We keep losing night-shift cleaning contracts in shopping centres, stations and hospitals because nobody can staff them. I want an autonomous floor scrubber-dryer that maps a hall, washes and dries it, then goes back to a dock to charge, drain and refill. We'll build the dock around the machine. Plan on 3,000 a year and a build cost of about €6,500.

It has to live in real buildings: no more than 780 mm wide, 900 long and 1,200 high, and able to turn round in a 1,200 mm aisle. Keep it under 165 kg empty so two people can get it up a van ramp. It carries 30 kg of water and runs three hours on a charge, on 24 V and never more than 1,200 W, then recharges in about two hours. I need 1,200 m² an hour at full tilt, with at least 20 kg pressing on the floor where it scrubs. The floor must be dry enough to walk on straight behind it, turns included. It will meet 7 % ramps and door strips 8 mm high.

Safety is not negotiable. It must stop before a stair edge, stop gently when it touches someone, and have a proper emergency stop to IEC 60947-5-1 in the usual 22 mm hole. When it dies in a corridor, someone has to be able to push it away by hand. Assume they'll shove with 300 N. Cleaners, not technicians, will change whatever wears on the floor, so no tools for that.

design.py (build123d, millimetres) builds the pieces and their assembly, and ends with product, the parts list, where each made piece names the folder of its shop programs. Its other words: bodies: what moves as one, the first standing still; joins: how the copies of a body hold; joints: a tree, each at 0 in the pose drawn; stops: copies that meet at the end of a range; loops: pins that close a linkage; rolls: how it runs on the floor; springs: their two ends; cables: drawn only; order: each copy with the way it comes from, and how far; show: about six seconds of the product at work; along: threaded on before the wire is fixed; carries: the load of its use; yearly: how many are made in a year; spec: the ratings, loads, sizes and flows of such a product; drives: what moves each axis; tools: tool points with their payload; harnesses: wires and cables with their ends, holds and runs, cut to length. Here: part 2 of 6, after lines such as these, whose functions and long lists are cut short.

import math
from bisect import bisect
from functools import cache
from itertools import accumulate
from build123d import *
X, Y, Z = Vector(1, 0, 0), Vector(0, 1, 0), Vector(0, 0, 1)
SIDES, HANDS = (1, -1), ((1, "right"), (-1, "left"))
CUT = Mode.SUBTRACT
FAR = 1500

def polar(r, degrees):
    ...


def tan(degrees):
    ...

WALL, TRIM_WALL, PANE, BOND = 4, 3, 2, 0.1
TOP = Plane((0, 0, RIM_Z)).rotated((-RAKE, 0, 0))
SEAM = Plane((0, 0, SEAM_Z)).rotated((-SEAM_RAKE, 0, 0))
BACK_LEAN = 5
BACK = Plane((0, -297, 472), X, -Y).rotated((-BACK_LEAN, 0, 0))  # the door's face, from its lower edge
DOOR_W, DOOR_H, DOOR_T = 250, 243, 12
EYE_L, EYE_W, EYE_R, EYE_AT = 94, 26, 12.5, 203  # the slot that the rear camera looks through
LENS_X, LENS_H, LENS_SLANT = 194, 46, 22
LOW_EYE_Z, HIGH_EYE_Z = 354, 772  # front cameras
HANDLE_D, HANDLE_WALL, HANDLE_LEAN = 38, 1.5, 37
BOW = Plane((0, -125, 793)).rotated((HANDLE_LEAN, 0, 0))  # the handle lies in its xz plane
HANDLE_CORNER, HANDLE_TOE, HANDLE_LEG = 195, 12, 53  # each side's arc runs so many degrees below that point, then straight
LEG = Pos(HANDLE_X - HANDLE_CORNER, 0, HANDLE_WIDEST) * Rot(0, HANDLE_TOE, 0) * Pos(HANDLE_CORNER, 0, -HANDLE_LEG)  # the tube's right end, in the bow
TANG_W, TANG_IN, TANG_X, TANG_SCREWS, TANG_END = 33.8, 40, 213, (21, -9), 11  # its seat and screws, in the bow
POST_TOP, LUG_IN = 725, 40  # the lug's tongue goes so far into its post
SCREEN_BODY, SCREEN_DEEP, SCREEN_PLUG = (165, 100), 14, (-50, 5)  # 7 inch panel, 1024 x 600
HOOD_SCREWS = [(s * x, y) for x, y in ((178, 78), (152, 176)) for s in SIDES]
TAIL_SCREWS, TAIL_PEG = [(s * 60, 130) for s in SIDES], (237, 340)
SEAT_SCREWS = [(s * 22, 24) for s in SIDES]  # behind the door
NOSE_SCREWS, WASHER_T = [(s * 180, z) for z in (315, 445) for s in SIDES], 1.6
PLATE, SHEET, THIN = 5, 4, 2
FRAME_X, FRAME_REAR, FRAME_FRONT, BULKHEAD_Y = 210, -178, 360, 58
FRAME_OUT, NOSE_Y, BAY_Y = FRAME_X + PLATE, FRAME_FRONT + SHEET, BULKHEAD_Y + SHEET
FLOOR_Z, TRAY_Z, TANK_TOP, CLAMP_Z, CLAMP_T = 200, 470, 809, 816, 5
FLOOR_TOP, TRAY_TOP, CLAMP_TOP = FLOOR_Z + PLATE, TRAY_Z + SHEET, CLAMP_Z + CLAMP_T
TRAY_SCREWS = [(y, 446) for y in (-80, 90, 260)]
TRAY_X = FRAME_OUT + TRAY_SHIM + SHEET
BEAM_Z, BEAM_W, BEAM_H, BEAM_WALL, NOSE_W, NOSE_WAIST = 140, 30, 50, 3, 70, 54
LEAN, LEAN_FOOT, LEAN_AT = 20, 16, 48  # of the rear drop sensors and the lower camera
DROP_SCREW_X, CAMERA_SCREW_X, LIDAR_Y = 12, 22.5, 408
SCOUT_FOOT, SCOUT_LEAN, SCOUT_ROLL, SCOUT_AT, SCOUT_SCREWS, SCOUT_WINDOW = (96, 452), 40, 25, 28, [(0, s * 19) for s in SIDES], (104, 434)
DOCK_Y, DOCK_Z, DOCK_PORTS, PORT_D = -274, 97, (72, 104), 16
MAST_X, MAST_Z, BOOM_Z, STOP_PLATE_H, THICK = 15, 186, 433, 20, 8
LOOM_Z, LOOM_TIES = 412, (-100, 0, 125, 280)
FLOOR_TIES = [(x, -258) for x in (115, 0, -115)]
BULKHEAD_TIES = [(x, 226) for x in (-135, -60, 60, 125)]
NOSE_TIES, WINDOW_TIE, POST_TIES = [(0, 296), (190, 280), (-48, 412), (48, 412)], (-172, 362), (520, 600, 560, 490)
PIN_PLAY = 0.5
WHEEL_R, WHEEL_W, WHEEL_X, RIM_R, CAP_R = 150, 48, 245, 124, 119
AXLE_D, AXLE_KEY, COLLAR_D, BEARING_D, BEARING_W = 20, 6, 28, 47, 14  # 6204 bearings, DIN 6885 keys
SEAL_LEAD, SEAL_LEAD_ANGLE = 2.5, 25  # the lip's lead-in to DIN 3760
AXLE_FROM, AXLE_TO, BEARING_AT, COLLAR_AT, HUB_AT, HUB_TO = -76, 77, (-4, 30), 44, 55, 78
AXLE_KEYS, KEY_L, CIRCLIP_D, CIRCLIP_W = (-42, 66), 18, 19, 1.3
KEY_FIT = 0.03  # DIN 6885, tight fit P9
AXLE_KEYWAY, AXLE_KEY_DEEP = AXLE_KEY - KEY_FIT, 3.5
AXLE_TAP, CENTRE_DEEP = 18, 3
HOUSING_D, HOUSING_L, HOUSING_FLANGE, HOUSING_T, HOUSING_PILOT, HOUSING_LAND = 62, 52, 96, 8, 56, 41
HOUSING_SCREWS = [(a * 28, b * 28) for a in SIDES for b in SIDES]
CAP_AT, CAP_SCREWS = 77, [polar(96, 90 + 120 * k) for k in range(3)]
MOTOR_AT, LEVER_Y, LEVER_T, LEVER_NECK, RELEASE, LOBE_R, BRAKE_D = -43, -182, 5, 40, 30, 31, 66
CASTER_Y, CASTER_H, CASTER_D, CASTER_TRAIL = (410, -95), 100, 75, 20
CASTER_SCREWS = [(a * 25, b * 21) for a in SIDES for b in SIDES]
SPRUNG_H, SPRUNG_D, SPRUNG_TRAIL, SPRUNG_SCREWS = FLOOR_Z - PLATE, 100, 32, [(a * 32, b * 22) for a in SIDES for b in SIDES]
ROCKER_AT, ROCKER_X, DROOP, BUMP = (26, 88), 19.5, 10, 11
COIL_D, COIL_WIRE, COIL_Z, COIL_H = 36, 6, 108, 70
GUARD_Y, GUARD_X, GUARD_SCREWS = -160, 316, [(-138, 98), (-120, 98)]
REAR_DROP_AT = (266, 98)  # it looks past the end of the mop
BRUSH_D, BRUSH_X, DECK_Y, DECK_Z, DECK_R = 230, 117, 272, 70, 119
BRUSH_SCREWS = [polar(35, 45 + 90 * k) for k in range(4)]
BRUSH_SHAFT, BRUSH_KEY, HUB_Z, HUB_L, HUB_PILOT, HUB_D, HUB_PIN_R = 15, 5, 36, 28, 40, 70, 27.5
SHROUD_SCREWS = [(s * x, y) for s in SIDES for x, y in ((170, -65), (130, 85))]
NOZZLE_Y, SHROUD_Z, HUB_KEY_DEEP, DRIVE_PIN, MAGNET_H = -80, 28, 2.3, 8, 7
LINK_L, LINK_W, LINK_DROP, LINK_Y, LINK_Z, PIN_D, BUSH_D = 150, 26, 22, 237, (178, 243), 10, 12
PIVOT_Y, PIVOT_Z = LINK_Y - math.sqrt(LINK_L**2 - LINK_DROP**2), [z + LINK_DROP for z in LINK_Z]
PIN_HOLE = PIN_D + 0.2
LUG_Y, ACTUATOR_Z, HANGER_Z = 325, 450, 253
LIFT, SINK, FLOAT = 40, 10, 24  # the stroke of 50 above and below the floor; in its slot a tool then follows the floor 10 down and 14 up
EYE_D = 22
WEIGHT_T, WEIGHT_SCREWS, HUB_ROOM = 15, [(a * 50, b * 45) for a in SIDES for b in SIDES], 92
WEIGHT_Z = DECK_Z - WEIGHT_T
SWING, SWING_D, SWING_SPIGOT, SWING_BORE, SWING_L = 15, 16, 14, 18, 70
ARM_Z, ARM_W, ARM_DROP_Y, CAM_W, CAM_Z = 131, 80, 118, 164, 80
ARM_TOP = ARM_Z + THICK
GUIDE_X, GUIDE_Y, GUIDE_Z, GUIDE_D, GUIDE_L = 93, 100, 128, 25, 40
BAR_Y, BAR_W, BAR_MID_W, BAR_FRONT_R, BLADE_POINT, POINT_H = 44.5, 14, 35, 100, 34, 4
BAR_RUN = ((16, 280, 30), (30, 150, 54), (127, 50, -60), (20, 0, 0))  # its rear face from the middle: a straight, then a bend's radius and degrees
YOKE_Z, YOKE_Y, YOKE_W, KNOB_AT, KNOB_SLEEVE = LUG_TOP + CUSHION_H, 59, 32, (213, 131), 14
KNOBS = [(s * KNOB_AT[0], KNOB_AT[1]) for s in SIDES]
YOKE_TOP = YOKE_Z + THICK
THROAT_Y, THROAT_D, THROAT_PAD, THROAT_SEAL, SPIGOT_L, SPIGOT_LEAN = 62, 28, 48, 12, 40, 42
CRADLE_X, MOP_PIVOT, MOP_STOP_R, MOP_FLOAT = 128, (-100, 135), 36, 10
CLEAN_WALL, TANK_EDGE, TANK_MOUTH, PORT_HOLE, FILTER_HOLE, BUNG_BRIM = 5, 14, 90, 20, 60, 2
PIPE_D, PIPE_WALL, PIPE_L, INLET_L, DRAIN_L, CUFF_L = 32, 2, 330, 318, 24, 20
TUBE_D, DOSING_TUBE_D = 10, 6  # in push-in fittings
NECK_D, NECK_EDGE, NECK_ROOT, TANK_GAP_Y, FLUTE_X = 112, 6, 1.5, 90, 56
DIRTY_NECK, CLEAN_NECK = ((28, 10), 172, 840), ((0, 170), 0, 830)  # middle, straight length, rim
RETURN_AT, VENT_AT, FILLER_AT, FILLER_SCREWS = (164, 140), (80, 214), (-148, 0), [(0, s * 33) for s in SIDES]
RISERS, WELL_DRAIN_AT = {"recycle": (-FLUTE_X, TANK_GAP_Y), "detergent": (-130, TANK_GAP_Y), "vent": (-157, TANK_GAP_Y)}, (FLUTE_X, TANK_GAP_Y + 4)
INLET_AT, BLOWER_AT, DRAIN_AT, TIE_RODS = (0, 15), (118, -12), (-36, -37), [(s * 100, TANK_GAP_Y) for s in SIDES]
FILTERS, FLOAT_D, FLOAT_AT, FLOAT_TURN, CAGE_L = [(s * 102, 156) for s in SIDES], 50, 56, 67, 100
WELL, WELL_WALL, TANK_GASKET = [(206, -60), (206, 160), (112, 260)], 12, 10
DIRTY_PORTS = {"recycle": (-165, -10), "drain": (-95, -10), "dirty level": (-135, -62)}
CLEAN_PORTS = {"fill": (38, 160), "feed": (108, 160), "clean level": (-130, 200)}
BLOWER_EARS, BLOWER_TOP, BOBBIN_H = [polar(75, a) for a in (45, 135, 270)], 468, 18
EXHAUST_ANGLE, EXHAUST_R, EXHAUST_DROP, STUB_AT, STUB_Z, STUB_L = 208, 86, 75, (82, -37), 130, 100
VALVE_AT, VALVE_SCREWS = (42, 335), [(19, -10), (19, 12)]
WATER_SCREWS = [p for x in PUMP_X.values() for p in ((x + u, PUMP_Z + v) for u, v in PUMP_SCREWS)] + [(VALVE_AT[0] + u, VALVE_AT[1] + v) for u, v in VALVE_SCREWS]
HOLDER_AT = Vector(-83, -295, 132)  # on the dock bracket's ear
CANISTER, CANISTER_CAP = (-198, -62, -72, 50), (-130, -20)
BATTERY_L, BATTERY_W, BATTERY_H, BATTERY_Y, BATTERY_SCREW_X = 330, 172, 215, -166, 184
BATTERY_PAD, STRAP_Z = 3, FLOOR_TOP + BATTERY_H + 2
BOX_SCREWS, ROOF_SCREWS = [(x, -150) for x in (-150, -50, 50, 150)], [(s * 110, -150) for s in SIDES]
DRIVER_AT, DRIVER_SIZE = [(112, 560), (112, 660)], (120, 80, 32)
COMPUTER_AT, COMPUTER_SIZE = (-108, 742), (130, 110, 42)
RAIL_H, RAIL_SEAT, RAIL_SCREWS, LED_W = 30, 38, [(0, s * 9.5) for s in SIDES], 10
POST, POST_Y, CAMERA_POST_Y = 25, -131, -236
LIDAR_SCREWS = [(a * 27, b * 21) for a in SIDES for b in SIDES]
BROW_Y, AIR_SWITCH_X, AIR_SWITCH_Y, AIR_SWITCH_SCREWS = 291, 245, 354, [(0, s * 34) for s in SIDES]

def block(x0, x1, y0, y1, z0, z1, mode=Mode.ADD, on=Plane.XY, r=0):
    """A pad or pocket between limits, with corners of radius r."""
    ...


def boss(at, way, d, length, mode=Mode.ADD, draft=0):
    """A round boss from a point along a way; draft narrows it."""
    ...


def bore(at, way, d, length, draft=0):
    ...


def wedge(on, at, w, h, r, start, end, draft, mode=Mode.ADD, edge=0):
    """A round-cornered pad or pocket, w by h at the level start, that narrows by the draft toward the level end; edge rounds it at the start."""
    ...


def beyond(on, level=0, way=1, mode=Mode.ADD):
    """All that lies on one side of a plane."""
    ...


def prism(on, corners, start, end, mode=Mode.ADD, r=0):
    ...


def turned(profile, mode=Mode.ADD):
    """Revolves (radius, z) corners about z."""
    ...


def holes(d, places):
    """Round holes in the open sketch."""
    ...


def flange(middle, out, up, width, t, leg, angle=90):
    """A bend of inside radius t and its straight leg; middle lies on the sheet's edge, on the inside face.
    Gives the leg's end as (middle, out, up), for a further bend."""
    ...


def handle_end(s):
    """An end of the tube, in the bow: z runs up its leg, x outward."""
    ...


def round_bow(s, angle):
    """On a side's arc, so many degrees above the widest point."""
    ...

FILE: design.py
def make_handle():
    with BuildPart() as handle:
        with BuildLine():
            run = Line(LEG.position, round_bow(1, -HANDLE_TOE).position)
            run = TangentArc(run @ 1, round_bow(1, 90).position, tangent=run % 1)
            run = Line(run @ 1, round_bow(-1, 90).position)
            run = TangentArc(run @ 1, round_bow(-1, -HANDLE_TOE).position, tangent=run % 1)
            Line(run @ 1, handle_end(-1).position)
        with BuildSketch(Plane(LEG)):
            Circle(HANDLE_D / 2)
            Circle(HANDLE_D / 2 - HANDLE_WALL, mode=CUT)
        sweep()
    return handle.part


def make_handle_tang():
    """Welded into each end of the handle, and cranked so that the two lie parallel and slide over their lugs.
    Two M8, preloaded to 16 kN each, hold it by friction up to 70 N m."""
    seat = Plane(LEG.inverse() * Plane.YZ.offset(TANG_X).location)
    corner, setback = Axis((-THICK / 2, 0, 0), Z).intersect(seat), 2 * THICK * tan(HANDLE_TOE / 2)
    half, root, end = TANG_W / 2, seat.to_local_coords(corner).Y - setback - 4, TANG_SCREWS[1] - TANG_END
    with BuildPart() as tang:
        prism(Plane.YZ, symmetric([(half, corner.Z + setback), (half, TANG_IN - 6), (half - 3, TANG_IN)]), -THICK / 2, THICK / 2)
        flange((THICK / 2, 0, corner.Z + setback), -Z, X, TANG_W, THICK, 4, HANDLE_TOE)
        with BuildSketch(seat) as ear:
            Polygon(*symmetric([(TANG_END, end), (half, root)]), align=None)
            fillet(ear.vertices().group_by(Axis.Y)[0], 8)
            holes(8.5, [(0, z) for z in TANG_SCREWS])
        extrude(amount=THICK)
    return tang.part


# ================================================================ frame
def tie_slots(places, upright=True, mode=CUT):
    """A bridge for a cable tie at each place."""
    with Locations(*places):
        with Locations((0, 6), (0, -6)) if upright else Locations((6, 0), (-6, 0)):
            SlotOverall(10, 5, rotation=0 if upright else 90, mode=mode)


def window(x0, x1, y0, y1, r=15):
    with Locations(((x0 + x1) / 2, (y0 + y1) / 2)):
        RectangleRounded(abs(x1 - x0), abs(y1 - y0), r, mode=CUT)


def symmetric(corners):
    return corners + [(-x, y) for x, y in reversed(corners)]


def shifted(places, at):
    return [(x + at[0], y + at[1]) for x, y in places]


def corners_of(size, at=(0, 0), edge=5):
    return [(at[0] + a * (size[0] / 2 - edge), at[1] + b * (size[1] / 2 - edge)) for a in SIDES for b in SIDES]


@cache
def make_right_side_plate():
    rear = FRAME_REAR + 2 * PLATE
    with BuildPart() as plate:
        with BuildSketch(Plane.YZ.offset(FRAME_X)):
            relief = [(300, TRAY_Z), (290, TRAY_Z - SHEET), (-104, TRAY_Z - SHEET), (-114, TRAY_Z)]  # for the tray's bend
            Polygon((rear, 85), (45, 85), (75, 140), (FRAME_FRONT, 140), (FRAME_FRONT, 425), (335, TRAY_Z), *relief, (rear, TRAY_Z), align=None)
            holes(16, [(MOP_PIVOT[0], MOP_PIVOT[1] + MOP_STOP_R)])
            window(-125, 30, 265, 380)
            window(130, 325, 160, 380)
            holes(HOUSING_PILOT + 0.2, [(0, WHEEL_R)])
            holes(6.6, shifted(HOUSING_SCREWS, (0, WHEEL_R)))
            holes(PIN_HOLE, [(PIVOT_Y, z) for z in PIVOT_Z])
            holes(5, TRAY_SCREWS + GUARD_SCREWS)
            tie_slots([(y, LOOM_Z) for y in LOOM_TIES])
        extrude(amount=PLATE)
        flange((FRAME_OUT, rear, TAIL_PEG[1]), -Y, X, 60, PLATE, 33)
        bore((TAIL_PEG[0], FRAME_REAR, TAIL_PEG[1]), Y, PORT_HOLE, PLATE)
    return plate.part


def make_left_side_plate():
    with BuildPart() as plate:
        mirror(make_right_side_plate(), Plane.YZ)
    return plate.part


def make_floor_plate():
    with BuildPart() as plate:
        with BuildSketch(Plane.XY.offset(FLOOR_Z)):
            Polygon(*symmetric([(175, DOCK_Y), (FRAME_X, -200), (FRAME_X, BULKHEAD_Y)]), align=None)
            window(-58, 58, -59, 100, 20)  # for the hoses
            holes(PIPE_D + 0.4, [STUB_AT])
            holes(9, shifted(SPRUNG_SCREWS, (0, CASTER_Y[1])))
            for s in SIDES:
                window(s * 15, s * 140, BATTERY_Y - 66, BATTERY_Y + 24)
            holes(5, [(s * BATTERY_SCREW_X, BATTERY_Y) for s in SIDES])
            tie_slots(FLOOR_TIES)
        extrude(amount=PLATE)
    return plate.part


def make_bulkhead():
    with BuildPart() as plate:
        with BuildSketch(Plane.XZ.offset(-BAY_Y)):
            Polygon(*symmetric([(FRAME_X, FLOOR_Z - 8), (FRAME_X, TRAY_Z)]), align=None)
            for s in SIDES:
                window(s * 27, s * 200, 392, 458, 10)
            holes(5, WATER_SCREWS)
            tie_slots(BULKHEAD_TIES)
        extrude(amount=SHEET)
    return plate.part


def lean_plane(foot, lean=LEAN, at=LEAN_AT):
    """The face of a sensor's bracket, between its holes; foot is the bracket's own plane."""
    return Plane(foot.location * Pos(0, 0, 2 * SHEET) * Rot(-lean, 0, 0) * Pos(0, -at, -SHEET))


SCOUT_FEET = [Plane((s * SCOUT_FOOT[0], NOSE_Y, SCOUT_FOOT[1]), X, Y).rotated((0, -s * SCOUT_ROLL, 0)) for s in SIDES]
CAMERA_FOOT = Plane((0, NOSE_Y, LOW_EYE_Z - 24), X, Y)
DROP_SCREWS, CAMERA_SCREWS = ([(s * x, 0) for s in SIDES] for x in (DROP_SCREW_X, CAMERA_SCREW_X))


def make_sensor_bracket():
    """Leans the lower camera toward the floor ahead."""
    face = lean_plane(Plane.XY)
    with BuildPart() as bracket:
        block(-30, 30, 0, LEAN_FOOT, 0, SHEET)
        flange((0, 0, SHEET), -Y, Z, 60, SHEET, LEAN_AT + 8, LEAN)
        for at in CAMERA_SCREWS:
            bore(face.from_local_coords(at), -face.z_dir, 3.4, SHEET)
    return bracket.part


def make_floor_sensor_bracket():
    face = lean_plane(Plane.XY, SCOUT_LEAN, SCOUT_AT)
    with BuildPart() as bracket:
        block(-14, 14, 0, LEAN_FOOT, 0, SHEET)
        flange((0, 0, SHEET), -Y, Z, 28, SHEET, 2 * SCOUT_AT - 2, SCOUT_LEAN)
        for at in SCOUT_SCREWS:
            bore(face.from_local_coords(at), -face.z_dir, 4, SHEET)
    return bracket.part


def make_front_wall():
    notch, camera = NOSE_W / 2 + 1, lean_plane(CAMERA_FOOT).origin
    with BuildPart() as plate:
        with BuildSketch(Plane.XZ.offset(-NOSE_Y)):
            Polygon(*symmetric([(notch, FLOOR_TOP + 1), (notch, BEAM_Z), (FRAME_X + 3, BEAM_Z), (FRAME_X + 3, 425), (198, TRAY_Z)]), align=None)
            for s in SIDES:
                window(s * 70, s * 160, 245, 430)
            holes(4, NOSE_SCREWS)
            holes(12, shifted(CAMERA_SCREWS, (0, round(camera.Z + (camera.Y - NOSE_Y) * tan(LEAN)))))  # for the driver
            tie_slots([*NOSE_TIES[:2], WINDOW_TIE])
            tie_slots(NOSE_TIES[2:], upright=False)
        extrude(amount=SHEET)
    return plate.part


def make_nose_beam():
    """Rectangular tube across the front wall: it leads the castor's knocks into both side plates."""
    with BuildPart() as beam:
        for inset, mode in ((0, Mode.ADD), (BEAM_WALL, CUT)):
            block(inset - BEAM_W / 2, BEAM_W / 2 - inset, inset - BEAM_H / 2, BEAM_H / 2 - inset, -FRAME_X, FRAME_X, mode, r=1.5 * BEAM_WALL - inset)
    return beam.part


def make_mast_plate():
    """Two of these carry the squeegee's links and both actuators."""
    with BuildPart() as plate:
        with BuildSketch(Plane.YZ):
            Polygon((BAY_Y, MAST_Z), (104, MAST_Z), (104, 415), (122, BOOM_Z), (FRAME_FRONT, BOOM_Z), (FRAME_FRONT, TRAY_Z - 1), (BAY_Y, TRAY_Z - 1), align=None)
            holes(PIN_HOLE, [(PIVOT_Y, z) for z in PIVOT_Z] + [(y, ACTUATOR_Z) for y in (DECK_Y, LUG_Y)])
            holes(24, [(80, 230)])
            holes(PORT_HOLE, [(BAY_Y + 20, VALVE_AT[1])])
        extrude(amount=PLATE)
    return plate.part


def make_nose_bracket():
    """Wraps the nose beam: front caster below, lidar on top."""
    with BuildPart() as bracket:
        block(-NOSE_WAIST / 2, NOSE_WAIST / 2, NOSE_Y - PLATE, NOSE_Y, CASTER_H + 2 * PLATE, FLOOR_TOP - 2 * PLATE)
        for z, way, level in ((CASTER_H + 2 * PLATE, -Z, CASTER_H), (FLOOR_TOP - 2 * PLATE, Z, FLOOR_Z)):
            root = flange((0, NOSE_Y, z), way, Y, NOSE_WAIST, PLATE, 2)[0].Y
            block(-NOSE_W / 2, NOSE_W / 2, root, NOSE_Y + 75, level, level + PLATE)
        for x, y in CASTER_SCREWS:
            bore((x, CASTER_Y[0] + y, CASTER_H), Z, 6.6, PLATE)
        for x, y in LIDAR_SCREWS:
            bore((x, LIDAR_Y + y, FLOOR_Z), Z, 5, PLATE)
    return bracket.part


def make_tail_cradle():
    """The sprung castor is screwed under its middle; the mop's pivots are in its legs."""
    under = FLOOR_Z - PLATE
    with BuildPart() as cradle:
        block(2 * PLATE - CRADLE_X, CRADLE_X - 2 * PLATE, CASTER_Y[1] - 35, CASTER_Y[1] + 35, under, FLOOR_Z)
        for s in SIDES:
            flange((s * (CRADLE_X - 2 * PLATE), CASTER_Y[1], under), X * s, -Z, 70, PLATE, under - PLATE - MOP_PIVOT[1] + 15)
        for x, y in SPRUNG_SCREWS:
            bore((x, CASTER_Y[1] + y, under), Z, 6, PLATE)
        bore((-CRADLE_X, *MOP_PIVOT), X, PIN_HOLE, 2 * CRADLE_X)
        bore((-CRADLE_X, MOP_PIVOT[0], MOP_PIVOT[1] + MOP_STOP_R), X, 5, 2 * CRADLE_X)
    return cradle.part


def make_dock_bracket():
    """Hangs from the floor plate's rear edge, with the dock's ports and an ear for the drain valve's clip; the tail cover is screwed to it."""
    edge, foot, top = HOLDER_AT.X + 2 * SHEET, HOLDER_AT.Z - 14, HOLDER_AT.Z + 14
    with BuildPart() as bracket:
        with BuildSketch(Plane.XZ.offset(-DOCK_Y)):
            Polygon((55, DOCK_Z - 13), (122, DOCK_Z - 13), (122, 130), (90, FLOOR_TOP), (-60, FLOOR_TOP), (edge, top), (edge, foot), (30, foot), align=None)
            holes(PORT_D + 0.3, [(x, DOCK_Z) for x in DOCK_PORTS])
            holes(4, TAIL_SCREWS)
        extrude(amount=SHEET)
        flange((edge, DOCK_Y - SHEET, HOLDER_AT.Z), -X, -Y, top - foot, SHEET, 22)
        bore(HOLDER_AT, X, 4, SHEET)
    return bracket.part


def make_web(corners):
    with BuildPart() as web:
        prism(Plane.YZ, corners, -PLATE / 2, PLATE / 2)
    return web.part


def make_nose_web():
    """Ties the caster's shelf to the nose beam."""
    foot, clip, front, top = CASTER_H + PLATE, PLATE + 1, NOSE_Y + BEAM_W, BEAM_Z + BEAM_H - PLATE
    return make_web([(NOSE_Y + clip, foot), (NOSE_Y + 70, foot), (front + 10, top), (front, top), (front, BEAM_Z), (NOSE_Y, BEAM_Z), (NOSE_Y, foot + clip)])


def make_stop_plate():
    """Keeps the battery or the clean tank from sliding."""
    return make_web(symmetric([(20, 0), (20, STOP_PLATE_H)]))


def make_post_gusset():
    """Leads the handle's moment from its post into the tray's side flange."""
    rear, front = POST_Y - POST / 2, POST_Y + POST / 2
    with BuildPart() as gusset:
        add(make_web([(rear, BOOM_Z), (-45, BOOM_Z), (-45, TRAY_Z), (-105, TRAY_Z), (front, 560), (rear, 560)]))
        bore((-PLATE, *TRAY_SCREWS[0]), X, 12, 2 * PLATE)
    return gusset.part


def make_canister_hoop():
    _, right, rear, _ = CANISTER
    with BuildPart() as hoop:
        block(-FRAME_X, right + 1 - THIN, rear - 1 - THIN, rear - 1, 238, 260)
        flange((right + 1 - THIN, rear - 1, 249), X, Y, 22, THIN, BULKHEAD_Y - rear + 1 - THIN)
    return hoop.part


def make_battery_strap():
    top, half = STRAP_Z, BATTERY_L / 2 + 1
    with BuildPart() as strap:
        block(THIN - half, half - THIN, BATTERY_Y - 20, BATTERY_Y + 20, top, top + THIN)
        for s in SIDES:
            end, out, up = flange((s * (half - THIN), BATTERY_Y, top), X * s, -Z, 40, THIN, top - FLOOR_TOP - 3 * THIN)
            flange(end - up * THIN, out, -up, 40, THIN, 24)
            bore((s * BATTERY_SCREW_X, BATTERY_Y, FLOOR_TOP), Z, 6.4, THIN)
    return strap.part


def make_tank_tray():
    """Its flanges stand clear of the side plates, for shims; its tongue turns up behind the tail cover's seat."""
    edge, seat = TRAY_X - 2 * SHEET, BACK.offset(-DOOR_T - WALL)
    tongue = Axis((0, 0, TRAY_TOP + SHEET), Y).intersect(seat.offset(-2 * SHEET)).Y
    with BuildPart() as tray:
        with BuildSketch(Plane.XY.offset(TRAY_Z)):
            right = [(36, tongue), (36, -190), (60, -165), (TRAY_X, -165), (TRAY_X, -112), (edge, -112), (edge, 340), (190, NOSE_Y)]
            Polygon(*symmetric(right), align=None)
            holes(36, [*DIRTY_PORTS.values(), *CLEAN_PORTS.values()])
            holes(52, [INLET_AT, DRAIN_AT])
            holes(84, [BLOWER_AT])
            holes(5, shifted(BLOWER_EARS, BLOWER_AT))
            holes(8, TIE_RODS)
            holes(6.6, BOX_SCREWS)
            holes(PORT_HOLE, [*RISERS.values(), WELL_DRAIN_AT])
        extrude(amount=SHEET)
        for s in SIDES:
            flange((s * edge, 90, TRAY_Z), X * s, -Z, 380, SHEET, 33)
        flange((0, tongue, TRAY_TOP), -Y, Z, 72, SHEET, 28, 90 + BACK_LEAN)
        for y, z in TRAY_SCREWS:
            bore((-FAR, y, z), X, 6, 2 * FAR)
        for at in SEAT_SCREWS:
            bore(seat.from_local_coords(at), -seat.z_dir, 4, SHEET)
    return tray.part


def rail_seat(x):
    """On an outer face of a handle post, in the middle of the lens's height; y runs forward along the lens."""
    return Plane(Axis((x, POST_Y, 0), Z).intersect(SEAM.offset(-LENS_H / 2)), X, SEAM.z_dir)


def make_handle_post():
    with BuildPart() as post:
        block(-POST / 2, POST / 2, POST_Y - POST / 2, POST_Y + POST / 2, TRAY_TOP, POST_TOP, r=3)
        block(THIN - POST / 2, POST / 2 - THIN, POST_Y - POST / 2 + THIN, POST_Y + POST / 2 - THIN, TRAY_TOP, POST_TOP, CUT, r=1)
        for y, z in RAIL_SCREWS:
            bore(rail_seat(POST / 2).from_local_coords((0, y, z)), -X, 3.3, POST)
    return post.part


def make_handle_lug():
    """Stands on its post, welded in by a tongue; the handle's tang is screwed to its outer face."""
    tongue, top = POST / 2 - THIN - 0.2, TANG_SCREWS[0] + TANG_END
    foot = [(tongue, POST_TOP - LUG_IN), (tongue, POST_TOP), (POST / 2 + 2, POST_TOP)]
    from_bow = lambda y, z: tuple(BOW.from_local_coords((0, y, z)))[1:]
    with BuildPart() as lug:
        with BuildSketch(Plane.YZ) as side:
            head = [from_bow(TANG_END, TANG_SCREWS[1] - 6), from_bow(TANG_END, top), from_bow(-TANG_END, top)]
            Polygon(*[(POST_Y + y, z) for y, z in foot], *head, *[(POST_Y - y, z) for y, z in foot[::-1]], align=None)
            fillet(side.vertices().sort_by(Axis.Y)[-3:], 8)
            holes(8, [from_bow(0, z) for z in TANG_SCREWS])
        extrude(amount=THICK / 2, both=True)
    return lug.part


def rear_eye():
    return BACK.from_local_coords((0, EYE_AT)).Z


def make_camera_post():
    with BuildPart() as post:
        with BuildSketch(Plane.XZ.offset(-CAMERA_POST_Y)):
            Polygon(*symmetric([(30, TRAY_TOP), (14, rear_eye() - 30), (30, rear_eye() - 10), (30, rear_eye() + 10)]), align=None)
            holes(4, [(s * CAMERA_SCREW_X, rear_eye()) for s in SIDES])
            tie_slots([(0, POST_TIES[0]), (0, POST_TIES[3])])
            tie_slots([(0, POST_TIES[1])], upright=False)
        extrude(amount=SHEET)
    return post.part


def stadium(at, length, d, mode=Mode.ADD):
    """A circle in the open sketch, drawn out along x by a straight length."""
    with Locations(at):
        SlotCenterToCenter(length, d, mode=mode) if length else Circle(d / 2, mode=mode)


def make_tank_clamp():
    """The floor of the filling well. It stands on the tie rods and the electronics box, and carries the hood and the upper camera."""
    (x, y), bend = ROOF_SCREWS[0], BROW_Y - CLAMP_T
    with BuildPart() as clamp:
        with BuildSketch(Plane.XY.offset(CLAMP_Z)):
            Polygon(*symmetric([(x - 30, -64), (x - 14, y - 12), (x + 14, y - 12), (x + 50, -64), (210, -64), (228, -34), (228, 140), (114, 263), (40, 268), (40, bend)]), align=None)
            for at, length, _ in (DIRTY_NECK, CLEAN_NECK):
                stadium(at, length, NECK_D + 6, CUT)
            holes(FILTER_HOLE + 14, FILTERS)
            holes(9, TIE_RODS)
            holes(6.6, ROOF_SCREWS)
            holes(4, HOOD_SCREWS)
            holes(32, [RETURN_AT, VENT_AT])
            holes(5, shifted(FILLER_SCREWS, FILLER_AT))
            holes(PORT_HOLE, RISERS.values())
            holes(PORT_D + 0.3, [WELL_DRAIN_AT])
        extrude(amount=CLAMP_T)
        flange((0, bend, CLAMP_Z), Y, -Z, 80, CLAMP_T, CLAMP_Z - HIGH_EYE_Z + 7)
        for s in SIDES:
            bore((s * CAMERA_SCREW_X, BROW_Y, HIGH_EYE_Z), Y, 3.4, CLAMP_T)
    return clamp.part


GASKET_PLAN = symmetric([(200, -64), (200, 160), (110, 250)])
GASKET_HOLES = {FILTER_HOLE + 8: FILTERS, 30: [RETURN_AT], 26: [VENT_AT, WELL_DRAIN_AT], 16: TIE_RODS, TUBE_D + 2: list(RISERS.values())}


def make_tank_gasket():
    """Drawn free: squeezed by 3 between clamp and tanks, it takes up their spread in height and seals round every opening."""
    with BuildPart() as gasket:
        with BuildSketch():
            Polygon(*GASKET_PLAN, align=None)
            for at, length, _ in (DIRTY_NECK, CLEAN_NECK):
                stadium(at, length, NECK_D, CUT)
            for d, places in GASKET_HOLES.items():
                holes(d, places)
        extrude(amount=TANK_GASKET)
    return gasket.part


def make_well_collar():
    """The filling well's wall, of foam; the hood's top presses 2 into it."""
    with BuildPart() as collar:
        for inset, draft, mode in ((0, 1.5, Mode.ADD), (WELL_WALL, -1.5, CUT)):
            with BuildSketch(Plane.XY.offset(CLAMP_TOP)) as plan:
                Polygon(*symmetric(WELL), align=None)
                fillet(plan.vertices(), 30)
                if inset:
                    offset(amount=-inset)
            extrude(amount=102, taper=draft, mode=mode)
        beyond(TOP, 2 - WALL, mode=CUT)
    return collar.part


@cache
def make_right_wheel_guard():
    """The post behind the wheel; it carries the drop sensor."""
    start = FRAME_OUT + 2 * THICK
    with BuildPart() as guard:
        with BuildSketch(Plane.XZ.offset(-GUARD_Y)) as post:
            Polygon((start, 85), (GUARD_X - 25, 85), (GUARD_X - 25, 18), (GUARD_X, 18), (GUARD_X, 111), (start, 111), align=None)
            fillet(post.vertices().filter_by_position(Axis.X, start + 1, FAR), 4)
            holes(3.4, shifted([polar(x, LEAN) for x, _ in DROP_SCREWS], REAR_DROP_AT))
        extrude(amount=THICK)
        flange((start, GUARD_Y, 98), -X, Y, 26, THICK, 42)
        for y, z in GUARD_SCREWS:
            bore((FRAME_OUT, y, z), X, 5.5, THICK)
    return guard.part


def make_left_wheel_guard():
    with BuildPart() as guard:
        mirror(make_right_wheel_guard(), Plane.YZ)
    return guard.part


# ================================================================ wheel drive: z outward along the axle, y forward
def keyway(d, width, depth, length, at):
    with BuildSketch(Plane((d / 2 - depth, 0, at), Z, X)) as slot:
        SlotOverall(length, width)
    extrude(slot.sketch, width, mode=CUT)


def keyed_bore(d, width, depth, z0, z1):
    bore((0, 0, z0), Z, d, z1 - z0)
    block(0, d / 2 + depth, -width / 2, width / 2, z0, z1, CUT)


def centre_hole(z, way):
    turned([(0, z), (CENTRE_DEEP * tan(30), z), (0, z + way * CENTRE_DEEP)], CUT)


def housing_outside():
    pilot, rim, r, foot = HOUSING_PILOT / 2 - 0.05, HOUSING_FLANGE / 2, HOUSING_D / 2, BEARING_AT[0]
    return [(pilot - 0.5, foot), (pilot, foot + 0.5), (pilot, 0), (rim, 0), (rim, HOUSING_T), (r, HOUSING_T), (r, HOUSING_L - 1), (r - 1, HOUSING_L)]


def housing_inside():
    r, land, (inner, outer) = BEARING_D / 2, HOUSING_LAND / 2, BEARING_AT
    return [(r + 0.7, HOUSING_L), (r, HOUSING_L - 1), (r, outer), (land, outer), (land, inner + BEARING_W), (r, inner + BEARING_W), (r, inner + 1), (r + 0.7, inner)]


def make_bearing_housing():
    with BuildPart() as housing:
        turned(housing_outside() + housing_inside())
        with Locations(*HOUSING_SCREWS):
            Hole(3.3)
    return housing.part


def axle_profile():
    seat, slip, collar, groove, stop = AXLE_D / 2 + 0.004, AXLE_D / 2 - 0.02, COLLAR_D / 2, CIRCLIP_D / 2, BEARING_AT[0] - 0.1
    inboard = [(slip - 1, AXLE_FROM), (slip, AXLE_FROM + 1), (slip, stop - CIRCLIP_W), (groove, stop - CIRCLIP_W), (groove, stop), (seat, stop), (seat, COLLAR_AT)]
    return inboard + [(collar, COLLAR_AT), (collar, HUB_AT - SEAL_LEAD), (collar - SEAL_LEAD * tan(SEAL_LEAD_ANGLE), HUB_AT), (slip, HUB_AT), (slip, AXLE_TO - 1), (slip - 1, AXLE_TO)]


def make_wheel_shaft():
    with BuildPart() as shaft:
        turned([(0, AXLE_FROM), *axle_profile(), (0, AXLE_TO)])
        for at in AXLE_KEYS:
            keyway(AXLE_D, AXLE_KEYWAY, AXLE_KEY_DEEP, KEY_L, at)
        tap_end = AXLE_TO - AXLE_TAP
        turned([(0, AXLE_TO), (0, tap_end - 6), (3.4, tap_end - 4), (3.4, tap_end), (4, tap_end), (4, AXLE_TO)], CUT)
        centre_hole(AXLE_FROM, 1)
    return shaft.part


def make_ring(inner, outer, height):
    with BuildPart() as ring:
        turned([(inner / 2, 0), (outer / 2, 0), (outer / 2, height), (inner / 2, height)])
    return ring.part


def make_key(size, length):
    with BuildPart() as key:
        with BuildSketch(Plane((0, 0, 0), Z, X)):
            SlotOverall(length - 0.2, size)
        extrude(amount=size)
    return key.part


def make_clip(groove, outer, thick, gap):
    with BuildPart() as clip:
        add(make_ring(groove, outer, thick))
        block(0, outer, -gap / 2, gap / 2, 0, thick, CUT)
    return clip.part


def make_wheel_rim():
    inner, outer = WHEEL_X - FRAME_OUT + 2, CAP_AT
    with BuildPart() as rim:
        turned([(0, HUB_AT), (24, HUB_AT), (26, 66), (RIM_R - 6, 66), (RIM_R - 4, inner), (RIM_R, inner), (RIM_R, outer), (RIM_R - 4, outer), (RIM_R - 6, 72), (26, 72), (24, HUB_TO), (0, HUB_TO)])
        with PolarLocations(68, 6):
            Hole(22)
        for x, y in CAP_SCREWS:
            boss((x, y, 72), Z, 12, CAP_AT - 72)
            bore((x, y, 66), Z, 5, 20)
        keyed_bore(AXLE_D, AXLE_KEY, 2.8, HUB_AT, HUB_TO)
    return rim.part


def make_tyre():
    middle, half = WHEEL_X - FRAME_OUT + WHEEL_W / 2, WHEEL_W / 2
    with BuildPart() as tyre:
        with BuildSketch(Plane.XZ) as tread:
            Polygon((RIM_R, middle - half), (WHEEL_R, middle - half + 4), (WHEEL_R, middle + half - 4), (RIM_R, middle + half), align=None)
            fillet(tread.vertices().group_by(Axis.X)[-1], 7)
            with Locations(*[(WHEEL_R, middle + s * 6) for s in SIDES]):
                Rectangle(6, 3, mode=CUT)
        revolve(axis=Axis.Z)
    return tyre.part


def hub_cap_dome(inset):
    """A low dome; the wall inset gives the core."""
    with BuildPart() as dome:
        with BuildSketch(Plane.XZ):
            with BuildLine():
                Polyline((0, 12 - inset), (0, -inset), (84, -inset), (84, TRIM_WALL - inset))
                RadiusArc((0, 12 - inset), (84, TRIM_WALL - inset), 400)
            make_face()
        revolve(axis=Axis.Z)
    return dome.part


def make_hub_cap():
    with BuildPart() as hub_cap:
        boss((0, 0, 0), Z, 2 * CAP_R, TRIM_WALL, draft=1)
        add(hub_cap_dome(0))
        add(hub_cap_dome(TRIM_WALL), mode=CUT)
        for k in range(6):
            wedge(Plane.XY.rotated((0, 0, 60 * k)), (99, 0), 18, 52, 8, -1, TRIM_WALL + 1, 3, CUT)
        for x, y in CAP_SCREWS:
            bore((x, y, 0), Z, 6, TRIM_WALL, draft=3)
    return hub_cap.part


# Sockets of the bought units, in each unit's coordinates: plug, middle of the mouth, way out, way along the pins.
SOCKET_H = 10
PLUGS = {"Mini-Fit 2x6": (27, 11), "Mini-Fit 2x4": (19, 11), "Micro-Fit 2x1": (5, 8), "Micro-Fit 2x2": (8, 8), "Micro-Fit 2x5": (17, 8), "XT60": (16, 9), "MR60": (21, 9), "SB50": (37, 17)}
PLUGS |= {"Superseal 2": (15, 14), "Superseal 3": (21, 14), "Superseal 5": (33, 14), "RJ45": (15, 14), "USB-A": (17, 9), "USB-C": (13, 7), "M8 3": (11, 11)}
PLUGS |= {"Deutsch 8": (25, 16), "Deutsch 12": (34, 16)}

SOCKETS = {
    "Drive gearmotor": {"": ("Deutsch 12", (0, -215, MOTOR_AT), -Y, X)},
    "Brake switch": {"": ("Superseal 2", (41, -26, 0), -Y, Z)},
    "Brush gearmotor": {"": ("Deutsch 8", (0, -15, 165), Z, X)},
    "Actuator case": {"": ("Superseal 5", (-72, 0, -36), -X, Y)},
    "Blower": {"": ("MR60", (0, 0, -135), -Z, X)},
    "Pump": {"": ("Superseal 2", (0, -50, 27), -Y, X)},
    "Solenoid valve": {"": ("Superseal 2", (0, -52, 20), -Y, X)},
    "Level sensor": {"": ("Superseal 2", (-20, 0, -26), -X, Y)},
    "Drop sensor": {"": ("M8 3", (0, 22, 11), Y, X)},
    "Floor sensor": {"": ("M8 3", (-24, 0, 10), -X, Z)},
    "Detergent canister": {"": ("Superseal 2", (-178, -45, FLOOR_TOP + 178), Z, Y)},
    "Air switch": {"": ("Superseal 3", (0, 54, -13), Y, X)},
    "Lidar": {"data": ("RJ45", (-35, -7, 24), -X, Y), "power": ("Micro-Fit 2x1", (-35, 10, 24), -X, Y)},
    "Depth camera": {"": ("USB-C", (55, 0, 12), X, Y)},
    "Touch screen": {"": ("USB-C", (*SCREEN_PLUG, -SCREEN_DEEP - SOCKET_H), -Z, X)},
    "Stop button": {"": ("Micro-Fit 2x2", (0, 0, -48), -Z, X)},
    "Battery": {name: (plug, (x, y, BATTERY_H + SOCKET_H), Z, X) for name, plug, x, y in (("main", "SB50", 75, -45), ("charge", "SB50", -75, -60), ("switch", "Micro-Fit 2x1", -125, -55), ("can", "Micro-Fit 2x2", 125, -45))},
    "Key switch": {"": ("Micro-Fit 2x1", (0, 0, -48), -Z, X)},
    "Beeper": {"": ("M8 3", (0, 0, -52), -Z, X)},
    "Contactor": {"": ("Micro-Fit 2x1", (0, 0, 58), Z, X)},
    "Navigation computer": {
        name: (plug, (x, y, COMPUTER_SIZE[2] + SOCKET_H), Z, X)
        for name, plug, x, y in (
            ("upper camera", "USB-A", -45, 32), ("screen", "USB-C", 10, 32), ("power", "Micro-Fit 2x1", 50, 32), ("rear camera", "USB-A", 50, -5),
            ("lidar", "RJ45", -42, -33), ("lower camera", "USB-A", -15, -36), ("can", "Micro-Fit 2x2", 25, -36),
        )
    },
}
SOCKETS["Dosing pump"] = SOCKETS["Pump"]
DRIVER_FACE = DRIVER_SIZE[2] + SOCKET_H
DRIVER_SOCKETS = {"power": ("XT60", (-42, 26, DRIVER_FACE), Z, X), "can": ("Micro-Fit 2x2", (-48, -22, DRIVER_FACE), Z, X)}
SOCKETS["Traction driver"] = DRIVER_SOCKETS | {
    "right": ("Mini-Fit 2x6", (0, 2, DRIVER_FACE), Z, X), "left": ("Mini-Fit 2x6", (-12, -22, DRIVER_FACE), Z, X), "drop": ("Micro-Fit 2x5", (22, -22, DRIVER_FACE), Z, X),
}
SOCKETS["Tool driver"] = DRIVER_SOCKETS | {
    "right": ("Mini-Fit 2x4", (42, -22, DRIVER_FACE), Z, X), "left": ("Mini-Fit 2x4", (12, -22, DRIVER_FACE), Z, X), "blower": ("MR60", (40, 4, DRIVER_FACE), Z, X),
}


def sockets(unit):
    for plug, mouth, out, row in SOCKETS[unit].values():
        (w, h), face = PLUGS[plug], Plane(mouth, row, out)
        block(-w / 2 - 1.5, w / 2 + 1.5, -h / 2 - 1.5, h / 2 + 1.5, -SOCKET_H - 3, 0, on=face)
        block(-w / 2, w / 2, -h / 2, h / 2, 1 - SOCKET_H, 0, CUT, face)
        block(-w / 3, w / 3, -0.5, 0.5, -SOCKET_H, -1, on=face)


def make_drive_gearmotor():
    """Right-angle gearbox, then motor, brake and encoder in a row toward the rear."""
    with BuildPart() as motor:
        block(-42, 42, -42, 42, -PLATE, -80, r=14)
        y = -42
        for d, length in ((70, 12), (64, 96), (BRAKE_D, 32), (LEVER_NECK, LEVER_T + 0.2), (52, 17.8)):
            boss((0, y, MOTOR_AT), -Y, d, length)
            y -= length
        sockets("Drive gearmotor")
        bore((0, 0, -PLATE), -Z, 35.1, 75)
        bore((0, 0, -32.9), -Z, 68.2, 20.2)
        for x, y in HOUSING_SCREWS:
            bore((x, y, -PLATE), -Z, 6, 15)
    return motor.part


def make_drive_output():
    with BuildPart() as output:
        boss((0, 0, -9), -Z, 35, 71)
        boss((0, 0, -33), -Z, 68, 20)
        keyed_bore(AXLE_D, AXLE_KEY, 2.8, -80, -9)
    return output.part


def make_brake_lever():
    """Hangs below the skirt. Pushed outward, its cam lifts the spring brake and stays there, so that the robot can be pushed without power.
    Only while the brake is set does a lobe hold the brake switch closed, without which the traction driver gives no torque."""
    with BuildPart() as lever:
        with BuildSketch(Plane.XZ):
            Circle(LEVER_NECK / 2 + 8)
            with Locations((0, -40)):
                SlotCenterToCenter(70, 16, rotation=90)
            with Locations(*[(s * (LOBE_R - 6), 0) for s in SIDES]):
                Circle(6)
            Circle(LEVER_NECK / 2 + 0.1, mode=CUT)
        extrude(amount=LEVER_T)
        boss((0, 0, -75), -Y, 16, 30)
    return lever.part


def make_brake_switch():
    """Sits on the brake's housing, with its plunger on the lever's lobe."""
    with BuildPart() as switch:
        block(LOBE_R + 1, 50, -16, 12, -10, 10, r=2)
        bore((0, 0, 0), Y, BRAKE_D, 20)
        boss((LOBE_R + 0.02, -LEVER_T / 2, 0), X, 4, 2)
        sockets("Brake switch")
    return switch.part


def make_caster_plate():
    with BuildPart() as plate:
        block(-32, 32, -28, 28, -3, 0, r=6)
        turned([(0, -3), (20, -3), (20, -9), (6, -9), (6, -17.2), (10, -17.2), (10, -20), (0, -20)])
        with Locations(*CASTER_SCREWS):
            Hole(3.3)
    return plate.part


def make_caster_fork():
    axle = CASTER_D / 2 - CASTER_H
    with BuildPart() as fork:
        turned([(6.05, -9.1), (21, -9.1), (21, -17.1), (6.05, -17.1)])
        for s in SIDES:
            prism(Plane.YZ, [(-13, -14), (-CASTER_TRAIL - 12, axle - 9), (-CASTER_TRAIL + 8, axle - 9), (13, -14)], s * 13.5, s * 16.5, r=2)
        boss((-19, -CASTER_TRAIL, axle), X, 8, 38)
    return fork.part


def make_sprung_caster_plate():
    top, neck = SPRUNG_H - SHEET, COIL_Z + COIL_H - 0.1
    with BuildPart() as plate:
        block(-42, 42, -32, 32, top, SPRUNG_H, r=8)
        turned([(0, top), (24, top), (24, top - 5), (6, top - 5), (6, neck), (10, neck), (10, neck - 4), (0, neck - 4)])
        for x, y in SPRUNG_SCREWS:
            bore((x, y, top), Z, 6.6, SHEET)
    return plate.part


def make_sprung_caster_fork():
    (y, z), seat, inner = ROCKER_AT, COIL_Z + COIL_H, ROCKER_X + 0.1
    with BuildPart() as fork:
        turned([(6.05, seat), (27, seat), (27, seat + 7.9), (6.05, seat + 7.9)])
        for s in SIDES:
            prism(Plane.YZ, [(-14, seat + 4), (y - 13, z - 11), (y + 13, z - 11), (y + 13, z + 14), (14, seat + 4)], s * inner, s * (inner + 3), r=3)
        boss((-inner - 6, y, z), X, 10, 2 * inner + 12)
    return fork.part


def make_sprung_caster_rocker():
    (y, z), axle = ROCKER_AT, SPRUNG_D / 2
    cheek = [(-20, COIL_Z), (-SPRUNG_TRAIL - 14, axle - 4), (-SPRUNG_TRAIL, axle - 14), (y + 11, z - 10), (y + 12, z + 6), (20, COIL_Z)]
    with BuildPart() as rocker:
        prism(Plane.YZ, cheek, -ROCKER_X, ROCKER_X, r=3)
        block(3 - ROCKER_X, ROCKER_X - 3, -FAR, FAR, 0, COIL_Z - 4, CUT)
        boss((0, 0, COIL_Z), Z, 20, 4)
        boss((-ROCKER_X, -SPRUNG_TRAIL, axle), X, 10, 2 * ROCKER_X)
        bore((-ROCKER_X, y, z), X, 10.1, 2 * ROCKER_X)
    return rocker.part


def make_roller(d, width, hole, edge):
    with BuildPart() as roller:
        Cylinder(d / 2, width)
        fillet(roller.edges().filter_by(GeomType.CIRCLE), edge)
        Hole(hole / 2)
    return roller.part


# ================================================================ deck: origin on the floor between the brushes
def twin_discs(z, r, web):
    with BuildSketch(Plane.XY.offset(z)) as plan:
        with Locations((BRUSH_X, 0), (-BRUSH_X, 0)):
            Circle(r)
        Rectangle(2 * BRUSH_X, 2 * (r - web))
    return plan.sketch.face()


def make_deck_plate():
    with BuildPart() as plate:
        with BuildSketch(Plane.XY.offset(DECK_Z)):
            add(twin_discs(0, DECK_R, 44))
            for s in SIDES:
                holes(50.3, [(s * BRUSH_X, 0)])
                holes(6.6, shifted(BRUSH_SCREWS, (s * BRUSH_X, 0)))
                holes(8, [(s * BRUSH_X, NOZZLE_Y)])
            holes(6.6, WEIGHT_SCREWS)
        extrude(amount=PLATE)
    return plate.part


def make_pressure_plate():
    with BuildPart() as plate:
        with BuildSketch(Plane.XY.offset(WEIGHT_Z)):
            add(twin_discs(0, DECK_R, 44))
            holes(HUB_ROOM, [(s * BRUSH_X, 0) for s in SIDES])
            holes(16, [(0, 0), *((s * BRUSH_X, NOZZLE_Y) for s in SIDES)])  # for the shroud's gate mark and the nozzles
            holes(6, WEIGHT_SCREWS)
            holes(5, SHROUD_SCREWS)
        extrude(amount=WEIGHT_T)
    return plate.part


def shroud_body(wall, foot=SHROUD_Z):
    with BuildPart() as shape:
        loft([twin_discs(z, DECK_R - wall - (z - SHROUD_Z) * tan(1.5), 46) for z in (foot, WEIGHT_Z - wall)], ruled=True)
    return shape.part


def make_brush_shroud():
    with BuildPart() as shroud:
        add(shroud_body(0))
        add(shroud_body(TRIM_WALL, SHROUD_Z - 8), mode=CUT)
        with BuildSketch(Plane.XY.offset(WEIGHT_Z)):
            for places, d in (([(s * BRUSH_X, 0) for s in SIDES], HUB_ROOM), ([(s * BRUSH_X, NOZZLE_Y) for s in SIDES], 12), (SHROUD_SCREWS, 6.4)):
                with Locations(*places):
                    Circle(d / 2)
        extrude(amount=-TRIM_WALL, mode=CUT)
    return shroud.part


def make_deck_cheek():
    y, foot = LINK_Y - DECK_Y, DECK_Z + PLATE
    with BuildPart() as cheek:
        with BuildSketch(Plane.YZ) as side:
            Polygon((y - 15, foot), (50, foot), (50, foot + 15), (y + 14, LINK_Z[1] + 14), (y - 15, LINK_Z[1] + 14), align=None)
            fillet(side.vertices().group_by(Axis.Y)[-1], 10)
            holes(PIN_HOLE, [(y, z) for z in LINK_Z])
        extrude(amount=PLATE / 2, both=True)
    return cheek.part


def hanger_slot(y):
    """The actuator's pin lifts at the top of the slot; further down the tool floats on the floor."""
    with Locations((y, HANGER_Z - FLOAT / 2 - 0.15)):
        SlotCenterToCenter(FLOAT, PIN_D + 0.3, rotation=90, mode=CUT)


def make_deck_lug():
    y = LUG_Y - DECK_Y
    with BuildPart() as lug:
        with BuildSketch(Plane.YZ) as side:
            Polygon((y - 14, DECK_Z + PLATE), (y + 14, DECK_Z + PLATE), (y + 14, HANGER_Z + 15), (y - 14, HANGER_Z + 15), align=None)
            fillet(side.vertices().group_by(Axis.Y)[-1], 10)
            hanger_slot(y)
        extrude(amount=PLATE / 2, both=True)
    return lug.part


def make_brush_gearmotor():
    with BuildPart() as motor:
        turned([(10.05, -4), (25, -4), (25, 0), (45, 0), (45, 52), (40, 56), (40, 138), (42, 138), (42, 152), (39, 155), (0, 155), (0, 40), (10.05, 40)])
        sockets("Brush gearmotor")
        for x, y in BRUSH_SCREWS:
            bore((x, y, 0), Z, 6, 14)
    return motor.part


def make_brush_spindle():
    with BuildPart() as spindle:
        boss((0, 0, HUB_Z + 1), Z, BRUSH_SHAFT - 0.02, HUB_L)
        boss((0, 0, HUB_Z + HUB_L), Z, 20, DECK_Z + PLATE + 39.9 - HUB_Z - HUB_L)
        keyway(BRUSH_SHAFT, BRUSH_KEY - KEY_FIT, 3, KEY_L, HUB_Z + HUB_L / 2)
        bore((0, 0, HUB_Z + 1), Z, 6, 16)
    return spindle.part


def hub_outside():
    pilot, rim = HUB_PILOT / 2 - 0.1, HUB_D / 2
    return [(pilot - 1, 0), (pilot, 1), (pilot, 12), (rim, 12), (rim, 20), (15, 20), (15, HUB_L - 0.5), (14.5, HUB_L)]


def make_brush_hub():
    r = BRUSH_SHAFT / 2
    with BuildPart() as hub:
        turned([(r, 0), *hub_outside(), (r + 0.5, HUB_L), (r, HUB_L - 0.5)])
        keyed_bore(BRUSH_SHAFT, BRUSH_KEY, HUB_KEY_DEEP, 0, HUB_L)
        with Locations((0, HUB_PIN_R), (0, -HUB_PIN_R)):
            Hole(DRIVE_PIN / 2 - 0.01)
    return hub.part


def make_disc_brush():
    """A moulded back with a seat for the magnet's steel keeper, and a ring of tufts."""
    top, r = HUB_Z + 12, BRUSH_D / 2
    with BuildPart() as brush:
        turned([(8, 24), (58, 24), (55, 0), (r, 0), (r - 7, 24), (r - 4, 24), (r - 4, 38), (92, 44), (88, 36), (72, 36), (66, top), (HUB_PILOT / 2, top), (HUB_PILOT / 2, HUB_Z - MAGNET_H), (8, HUB_Z - MAGNET_H)])
        with BuildSketch():
            with PolarLocations(88, 24, 7.5):
                Rectangle(70, 3)
        extrude(amount=23, mode=CUT)
        with PolarLocations(-NOZZLE_Y, 6, 7.5):  # the water falls through these
            Hole(4)
        for s in SIDES:
            bore((0, s * HUB_PIN_R, top), -Z, 8.3, 14)
        bore((0, 0, HUB_Z - MAGNET_H), -Z, 36, 2)
    return brush.part


def make_water_nozzle():
    with BuildPart() as nozzle:
        turned([(2.5, -10 - WEIGHT_T), (4, -10 - WEIGHT_T), (4, 0), (7, 0), (7, 20), (TUBE_D / 2, 20), (TUBE_D / 2, 10), (2.5, 10)])
    return nozzle.part


def make_lift_link():
    with BuildPart() as link:
        with BuildSketch(Plane.YZ):
            with Locations((LINK_L / 2, 0)):
                SlotCenterToCenter(LINK_L, LINK_W)
            holes(BUSH_D, [(0, 0), (LINK_L, 0)])
        extrude(amount=PLATE / 2, both=True)
    return link.part


def make_bush(inner, outer, collar, length):
    with BuildPart() as bush:
        turned([(inner / 2 + 0.03, 0), (collar / 2, 0), (collar / 2, 1), (outer / 2 + 0.015, 1), (outer / 2 + 0.015, length), (inner / 2 + 0.03, length)])
    return bush.part


def make_clevis_pin(grip):
    r, groove = PIN_D / 2, -grip - PIN_PLAY
    with BuildPart() as pin:
        turned([(0, 3), (7, 3), (8, 2), (8, 0), (r, 0), (r, groove), (4, groove), (4, groove - 1.05), (r, groove - 1.05), (r, groove - 2.5), (r - 1, groove - 3.5), (0, groove - 3.5)])
    return pin.part


def actuator_eye(z):
    boss((PIN_PLAY - MAST_X, 0, z), X, EYE_D, 2 * (MAST_X - PIN_PLAY))
    bore((-MAST_X, 0, z), X, PIN_D + 0.1, 2 * MAST_X)


def make_actuator_case():
    with BuildPart() as case:
        block(-62, 20, -20, 20, -20, -54, r=8)
        block(-9, 9, -9, 9, -20, 0)
        boss((0, 0, -54), -Z, 32, 82)
        boss((-41, 0, -54), -Z, 38, 66)
        actuator_eye(0)
        sockets("Actuator case")
        bore((0, 0, -54), -Z, 20.1, 82)
    return case.part


def make_actuator_rod():
    with BuildPart() as rod:
        boss((0, 0, HANGER_Z - ACTUATOR_Z), Z, 20, ACTUATOR_Z - HANGER_Z - 54 - LIFT)
        actuator_eye(HANGER_Z - ACTUATOR_Z)
    return rod.part


# ================================================================ squeegee and mop
def make_swing_block():
    with BuildPart() as swing:
        block(-MAST_X, MAST_X, -MAST_X, MAST_X, 0, SWING_L)
        Hole(SWING_BORE / 2)
    return swing.part


def make_swing_cheek():
    foot, top = ARM_TOP + 2, HANGER_Z + 15
    with BuildPart() as cheek:
        with BuildSketch(Plane.YZ) as side:
            Polygon((LINK_Y - 15, foot), (DECK_Y + 8, foot), (DECK_Y + 8, 202), (DECK_Y + 14, 220), (DECK_Y + 14, top), (LINK_Y - 15, top), align=None)
            fillet(side.vertices(), 5)
            holes(PIN_HOLE, [(LINK_Y, z) for z in LINK_Z])
            hanger_slot(DECK_Y)
        extrude(amount=PLATE / 2, both=True)
    return cheek.part


def swing_pin_profile():
    r, spigot, groove = SWING_D / 2 - 0.01, SWING_SPIGOT / 2 - 0.1, THICK + SWING_L + 2 + PIN_PLAY
    return [(spigot - 2, 0), (spigot, 2), (spigot, THICK), (r, THICK), (r, groove), (6, groove), (6, groove + 1.35), (r, groove + 1.35), (r, groove + 4), (r - 1, groove + 5)]


def make_swing_pin():
    profile = swing_pin_profile()
    with BuildPart() as pin:
        turned([(0, profile[0][1]), *profile, (0, profile[-1][1])])
        centre_hole(profile[-1][1], -1)
    return pin.part


def make_squeegee_arm():
    """Its upright widens downward between the two guides: they stop the swing, and centre the squeegee as it is lifted."""
    bend = ARM_DROP_Y + THICK
    with BuildPart() as arm:
        with BuildSketch(Plane.XY.offset(ARM_Z)) as top:
            Polygon(*symmetric([(ARM_W / 2, bend), (ARM_W / 2, DECK_Y + 22)]), align=None)
            fillet(top.vertices().group_by(Axis.Y)[-1], 20)
            holes(SWING_SPIGOT, [(0, DECK_Y)])
        extrude(amount=THICK)
        root = flange((0, bend, ARM_Z), -Y, -Z, ARM_W, THICK, 2)[0].Z
        prism(Plane.XZ.offset(-ARM_DROP_Y), symmetric([(CAM_W / 2, YOKE_TOP), (CAM_W / 2, CAM_Z), (ARM_W / 2, root)]), 0, THICK)
    return arm.part


def make_guide_bridge():
    """Welded under the masts; it carries the two guides."""
    x, z, mast = GUIDE_X, GUIDE_Z, MAST_X + PLATE
    with BuildPart() as bridge:
        with BuildSketch(Plane.XZ.offset(-GUIDE_Y)):
            Polygon(*symmetric([(40, z + 10), (x - 10, z - 14), (x + 14, z - 14), (x + 14, z + 14), (40, MAST_Z - 6), (mast, MAST_Z - 6), (mast, MAST_Z)]), align=None)
            holes(8, [(s * x, z) for s in SIDES])
        extrude(amount=THICK)
    return bridge.part


def make_squeegee_yoke():
    """Reaches out to the knobs in front of the wheels. Their slots open to the rear: a knock pulls the sleeves through, and the bar breaks away."""
    with BuildPart() as yoke:
        with BuildSketch(Plane.XY.offset(YOKE_Z)):
            SlotArc(Edge.make_three_point_arc((-KNOB_AT[0] - 4, KNOB_AT[1] + 3), (0, YOKE_Y), (KNOB_AT[0] + 4, KNOB_AT[1] + 3)), YOKE_W)
            Polygon(*symmetric([(CAM_W / 2, 70), (140, 90), (CAM_W / 2 + 4, ARM_DROP_Y)]), align=None)
            with Locations((0, THROAT_Y)):
                Circle(THROAT_PAD / 2)
                Circle(THROAT_D / 2, mode=CUT)
            for x, y in KNOBS:
                holes(KNOB_SLEEVE + 0.5, [(x, y)])
                window(x - 6.25, x + 6.25, y - 40, y, 1)
        extrude(amount=THICK)
    return yoke.part


def make_hose_spigot():
    with BuildPart() as spigot:
        add(Pos(0, 0, -SPIGOT_L) * make_ring(THROAT_D, PIPE_D, 2 * SPIGOT_L))
        beyond(Plane.XY.rotated((-SPIGOT_LEAN, 0, 0)), way=-1, mode=CUT)
    return spigot.part


def bar_run(rear, out, more=0):
    """The start and the run of a line that lies so far out from the bar's rear or front face, and is longer by more."""
    ahead = -out if rear else BAR_W + out
    run = [[straight, radius - math.copysign(1, turn) * ahead, turn] for straight, radius, turn in BAR_RUN]
    run[-1][0] += more
    if rear:
        return BAR_Y - out, run
    (straight, radius, turn), tight = run[0], BAR_FRONT_R - out  # the front face cuts across the middle, which leaves room for the throat
    cos, sin = polar(1, turn)
    longer = ((radius - tight) * (1 - cos) + BAR_W - BAR_MID_W) / sin
    run[0], run[1][0] = [straight + (radius - tight) * sin - longer * cos, tight, turn], run[1][0] + longer
    return BAR_Y + BAR_MID_W + out, run


def bar_line(rear, out, more=0):
    """The straights and arcs of such a line, from the middle to its right end."""
    y, run = bar_run(rear, out, more)
    at, heading, edges = Vector(0, y), 0, []
    for straight, radius, turn in run:
        way = Vector(*polar(1, heading))
        edges.append(Edge.make_line(at, at := at + way * straight))
        if turn:
            chord = Vector(*polar(2 * radius * math.sin(math.radians(abs(turn) / 2)), heading + turn / 2))
            edges.append(Edge.make_tangent_arc(at, way, at := at + chord))
        heading += turn
    return edges


def bar_plan(z, behind, ahead):
    """The face between two such lines, on both sides."""
    with BuildSketch(Plane.XY.offset(z)) as plan:
        make_face([*behind, *ahead, Edge.make_line(behind[0] @ 0, ahead[0] @ 0), Edge.make_line(behind[-1] @ 1, ahead[-1] @ 1)])
        mirror(plan.sketch_local, Plane.YZ)
    return plan.sketch.face()


def across_bar(edge, along, z, s):
    """The plane that touches a line of the bar and looks to its rear, on the right or the left; its x points up."""
    at, way = edge @ (along / edge.length), edge % (along / edge.length)
    return Plane((s * at.X, at.Y, z), Z, (s * way.Y, -way.X, 0))
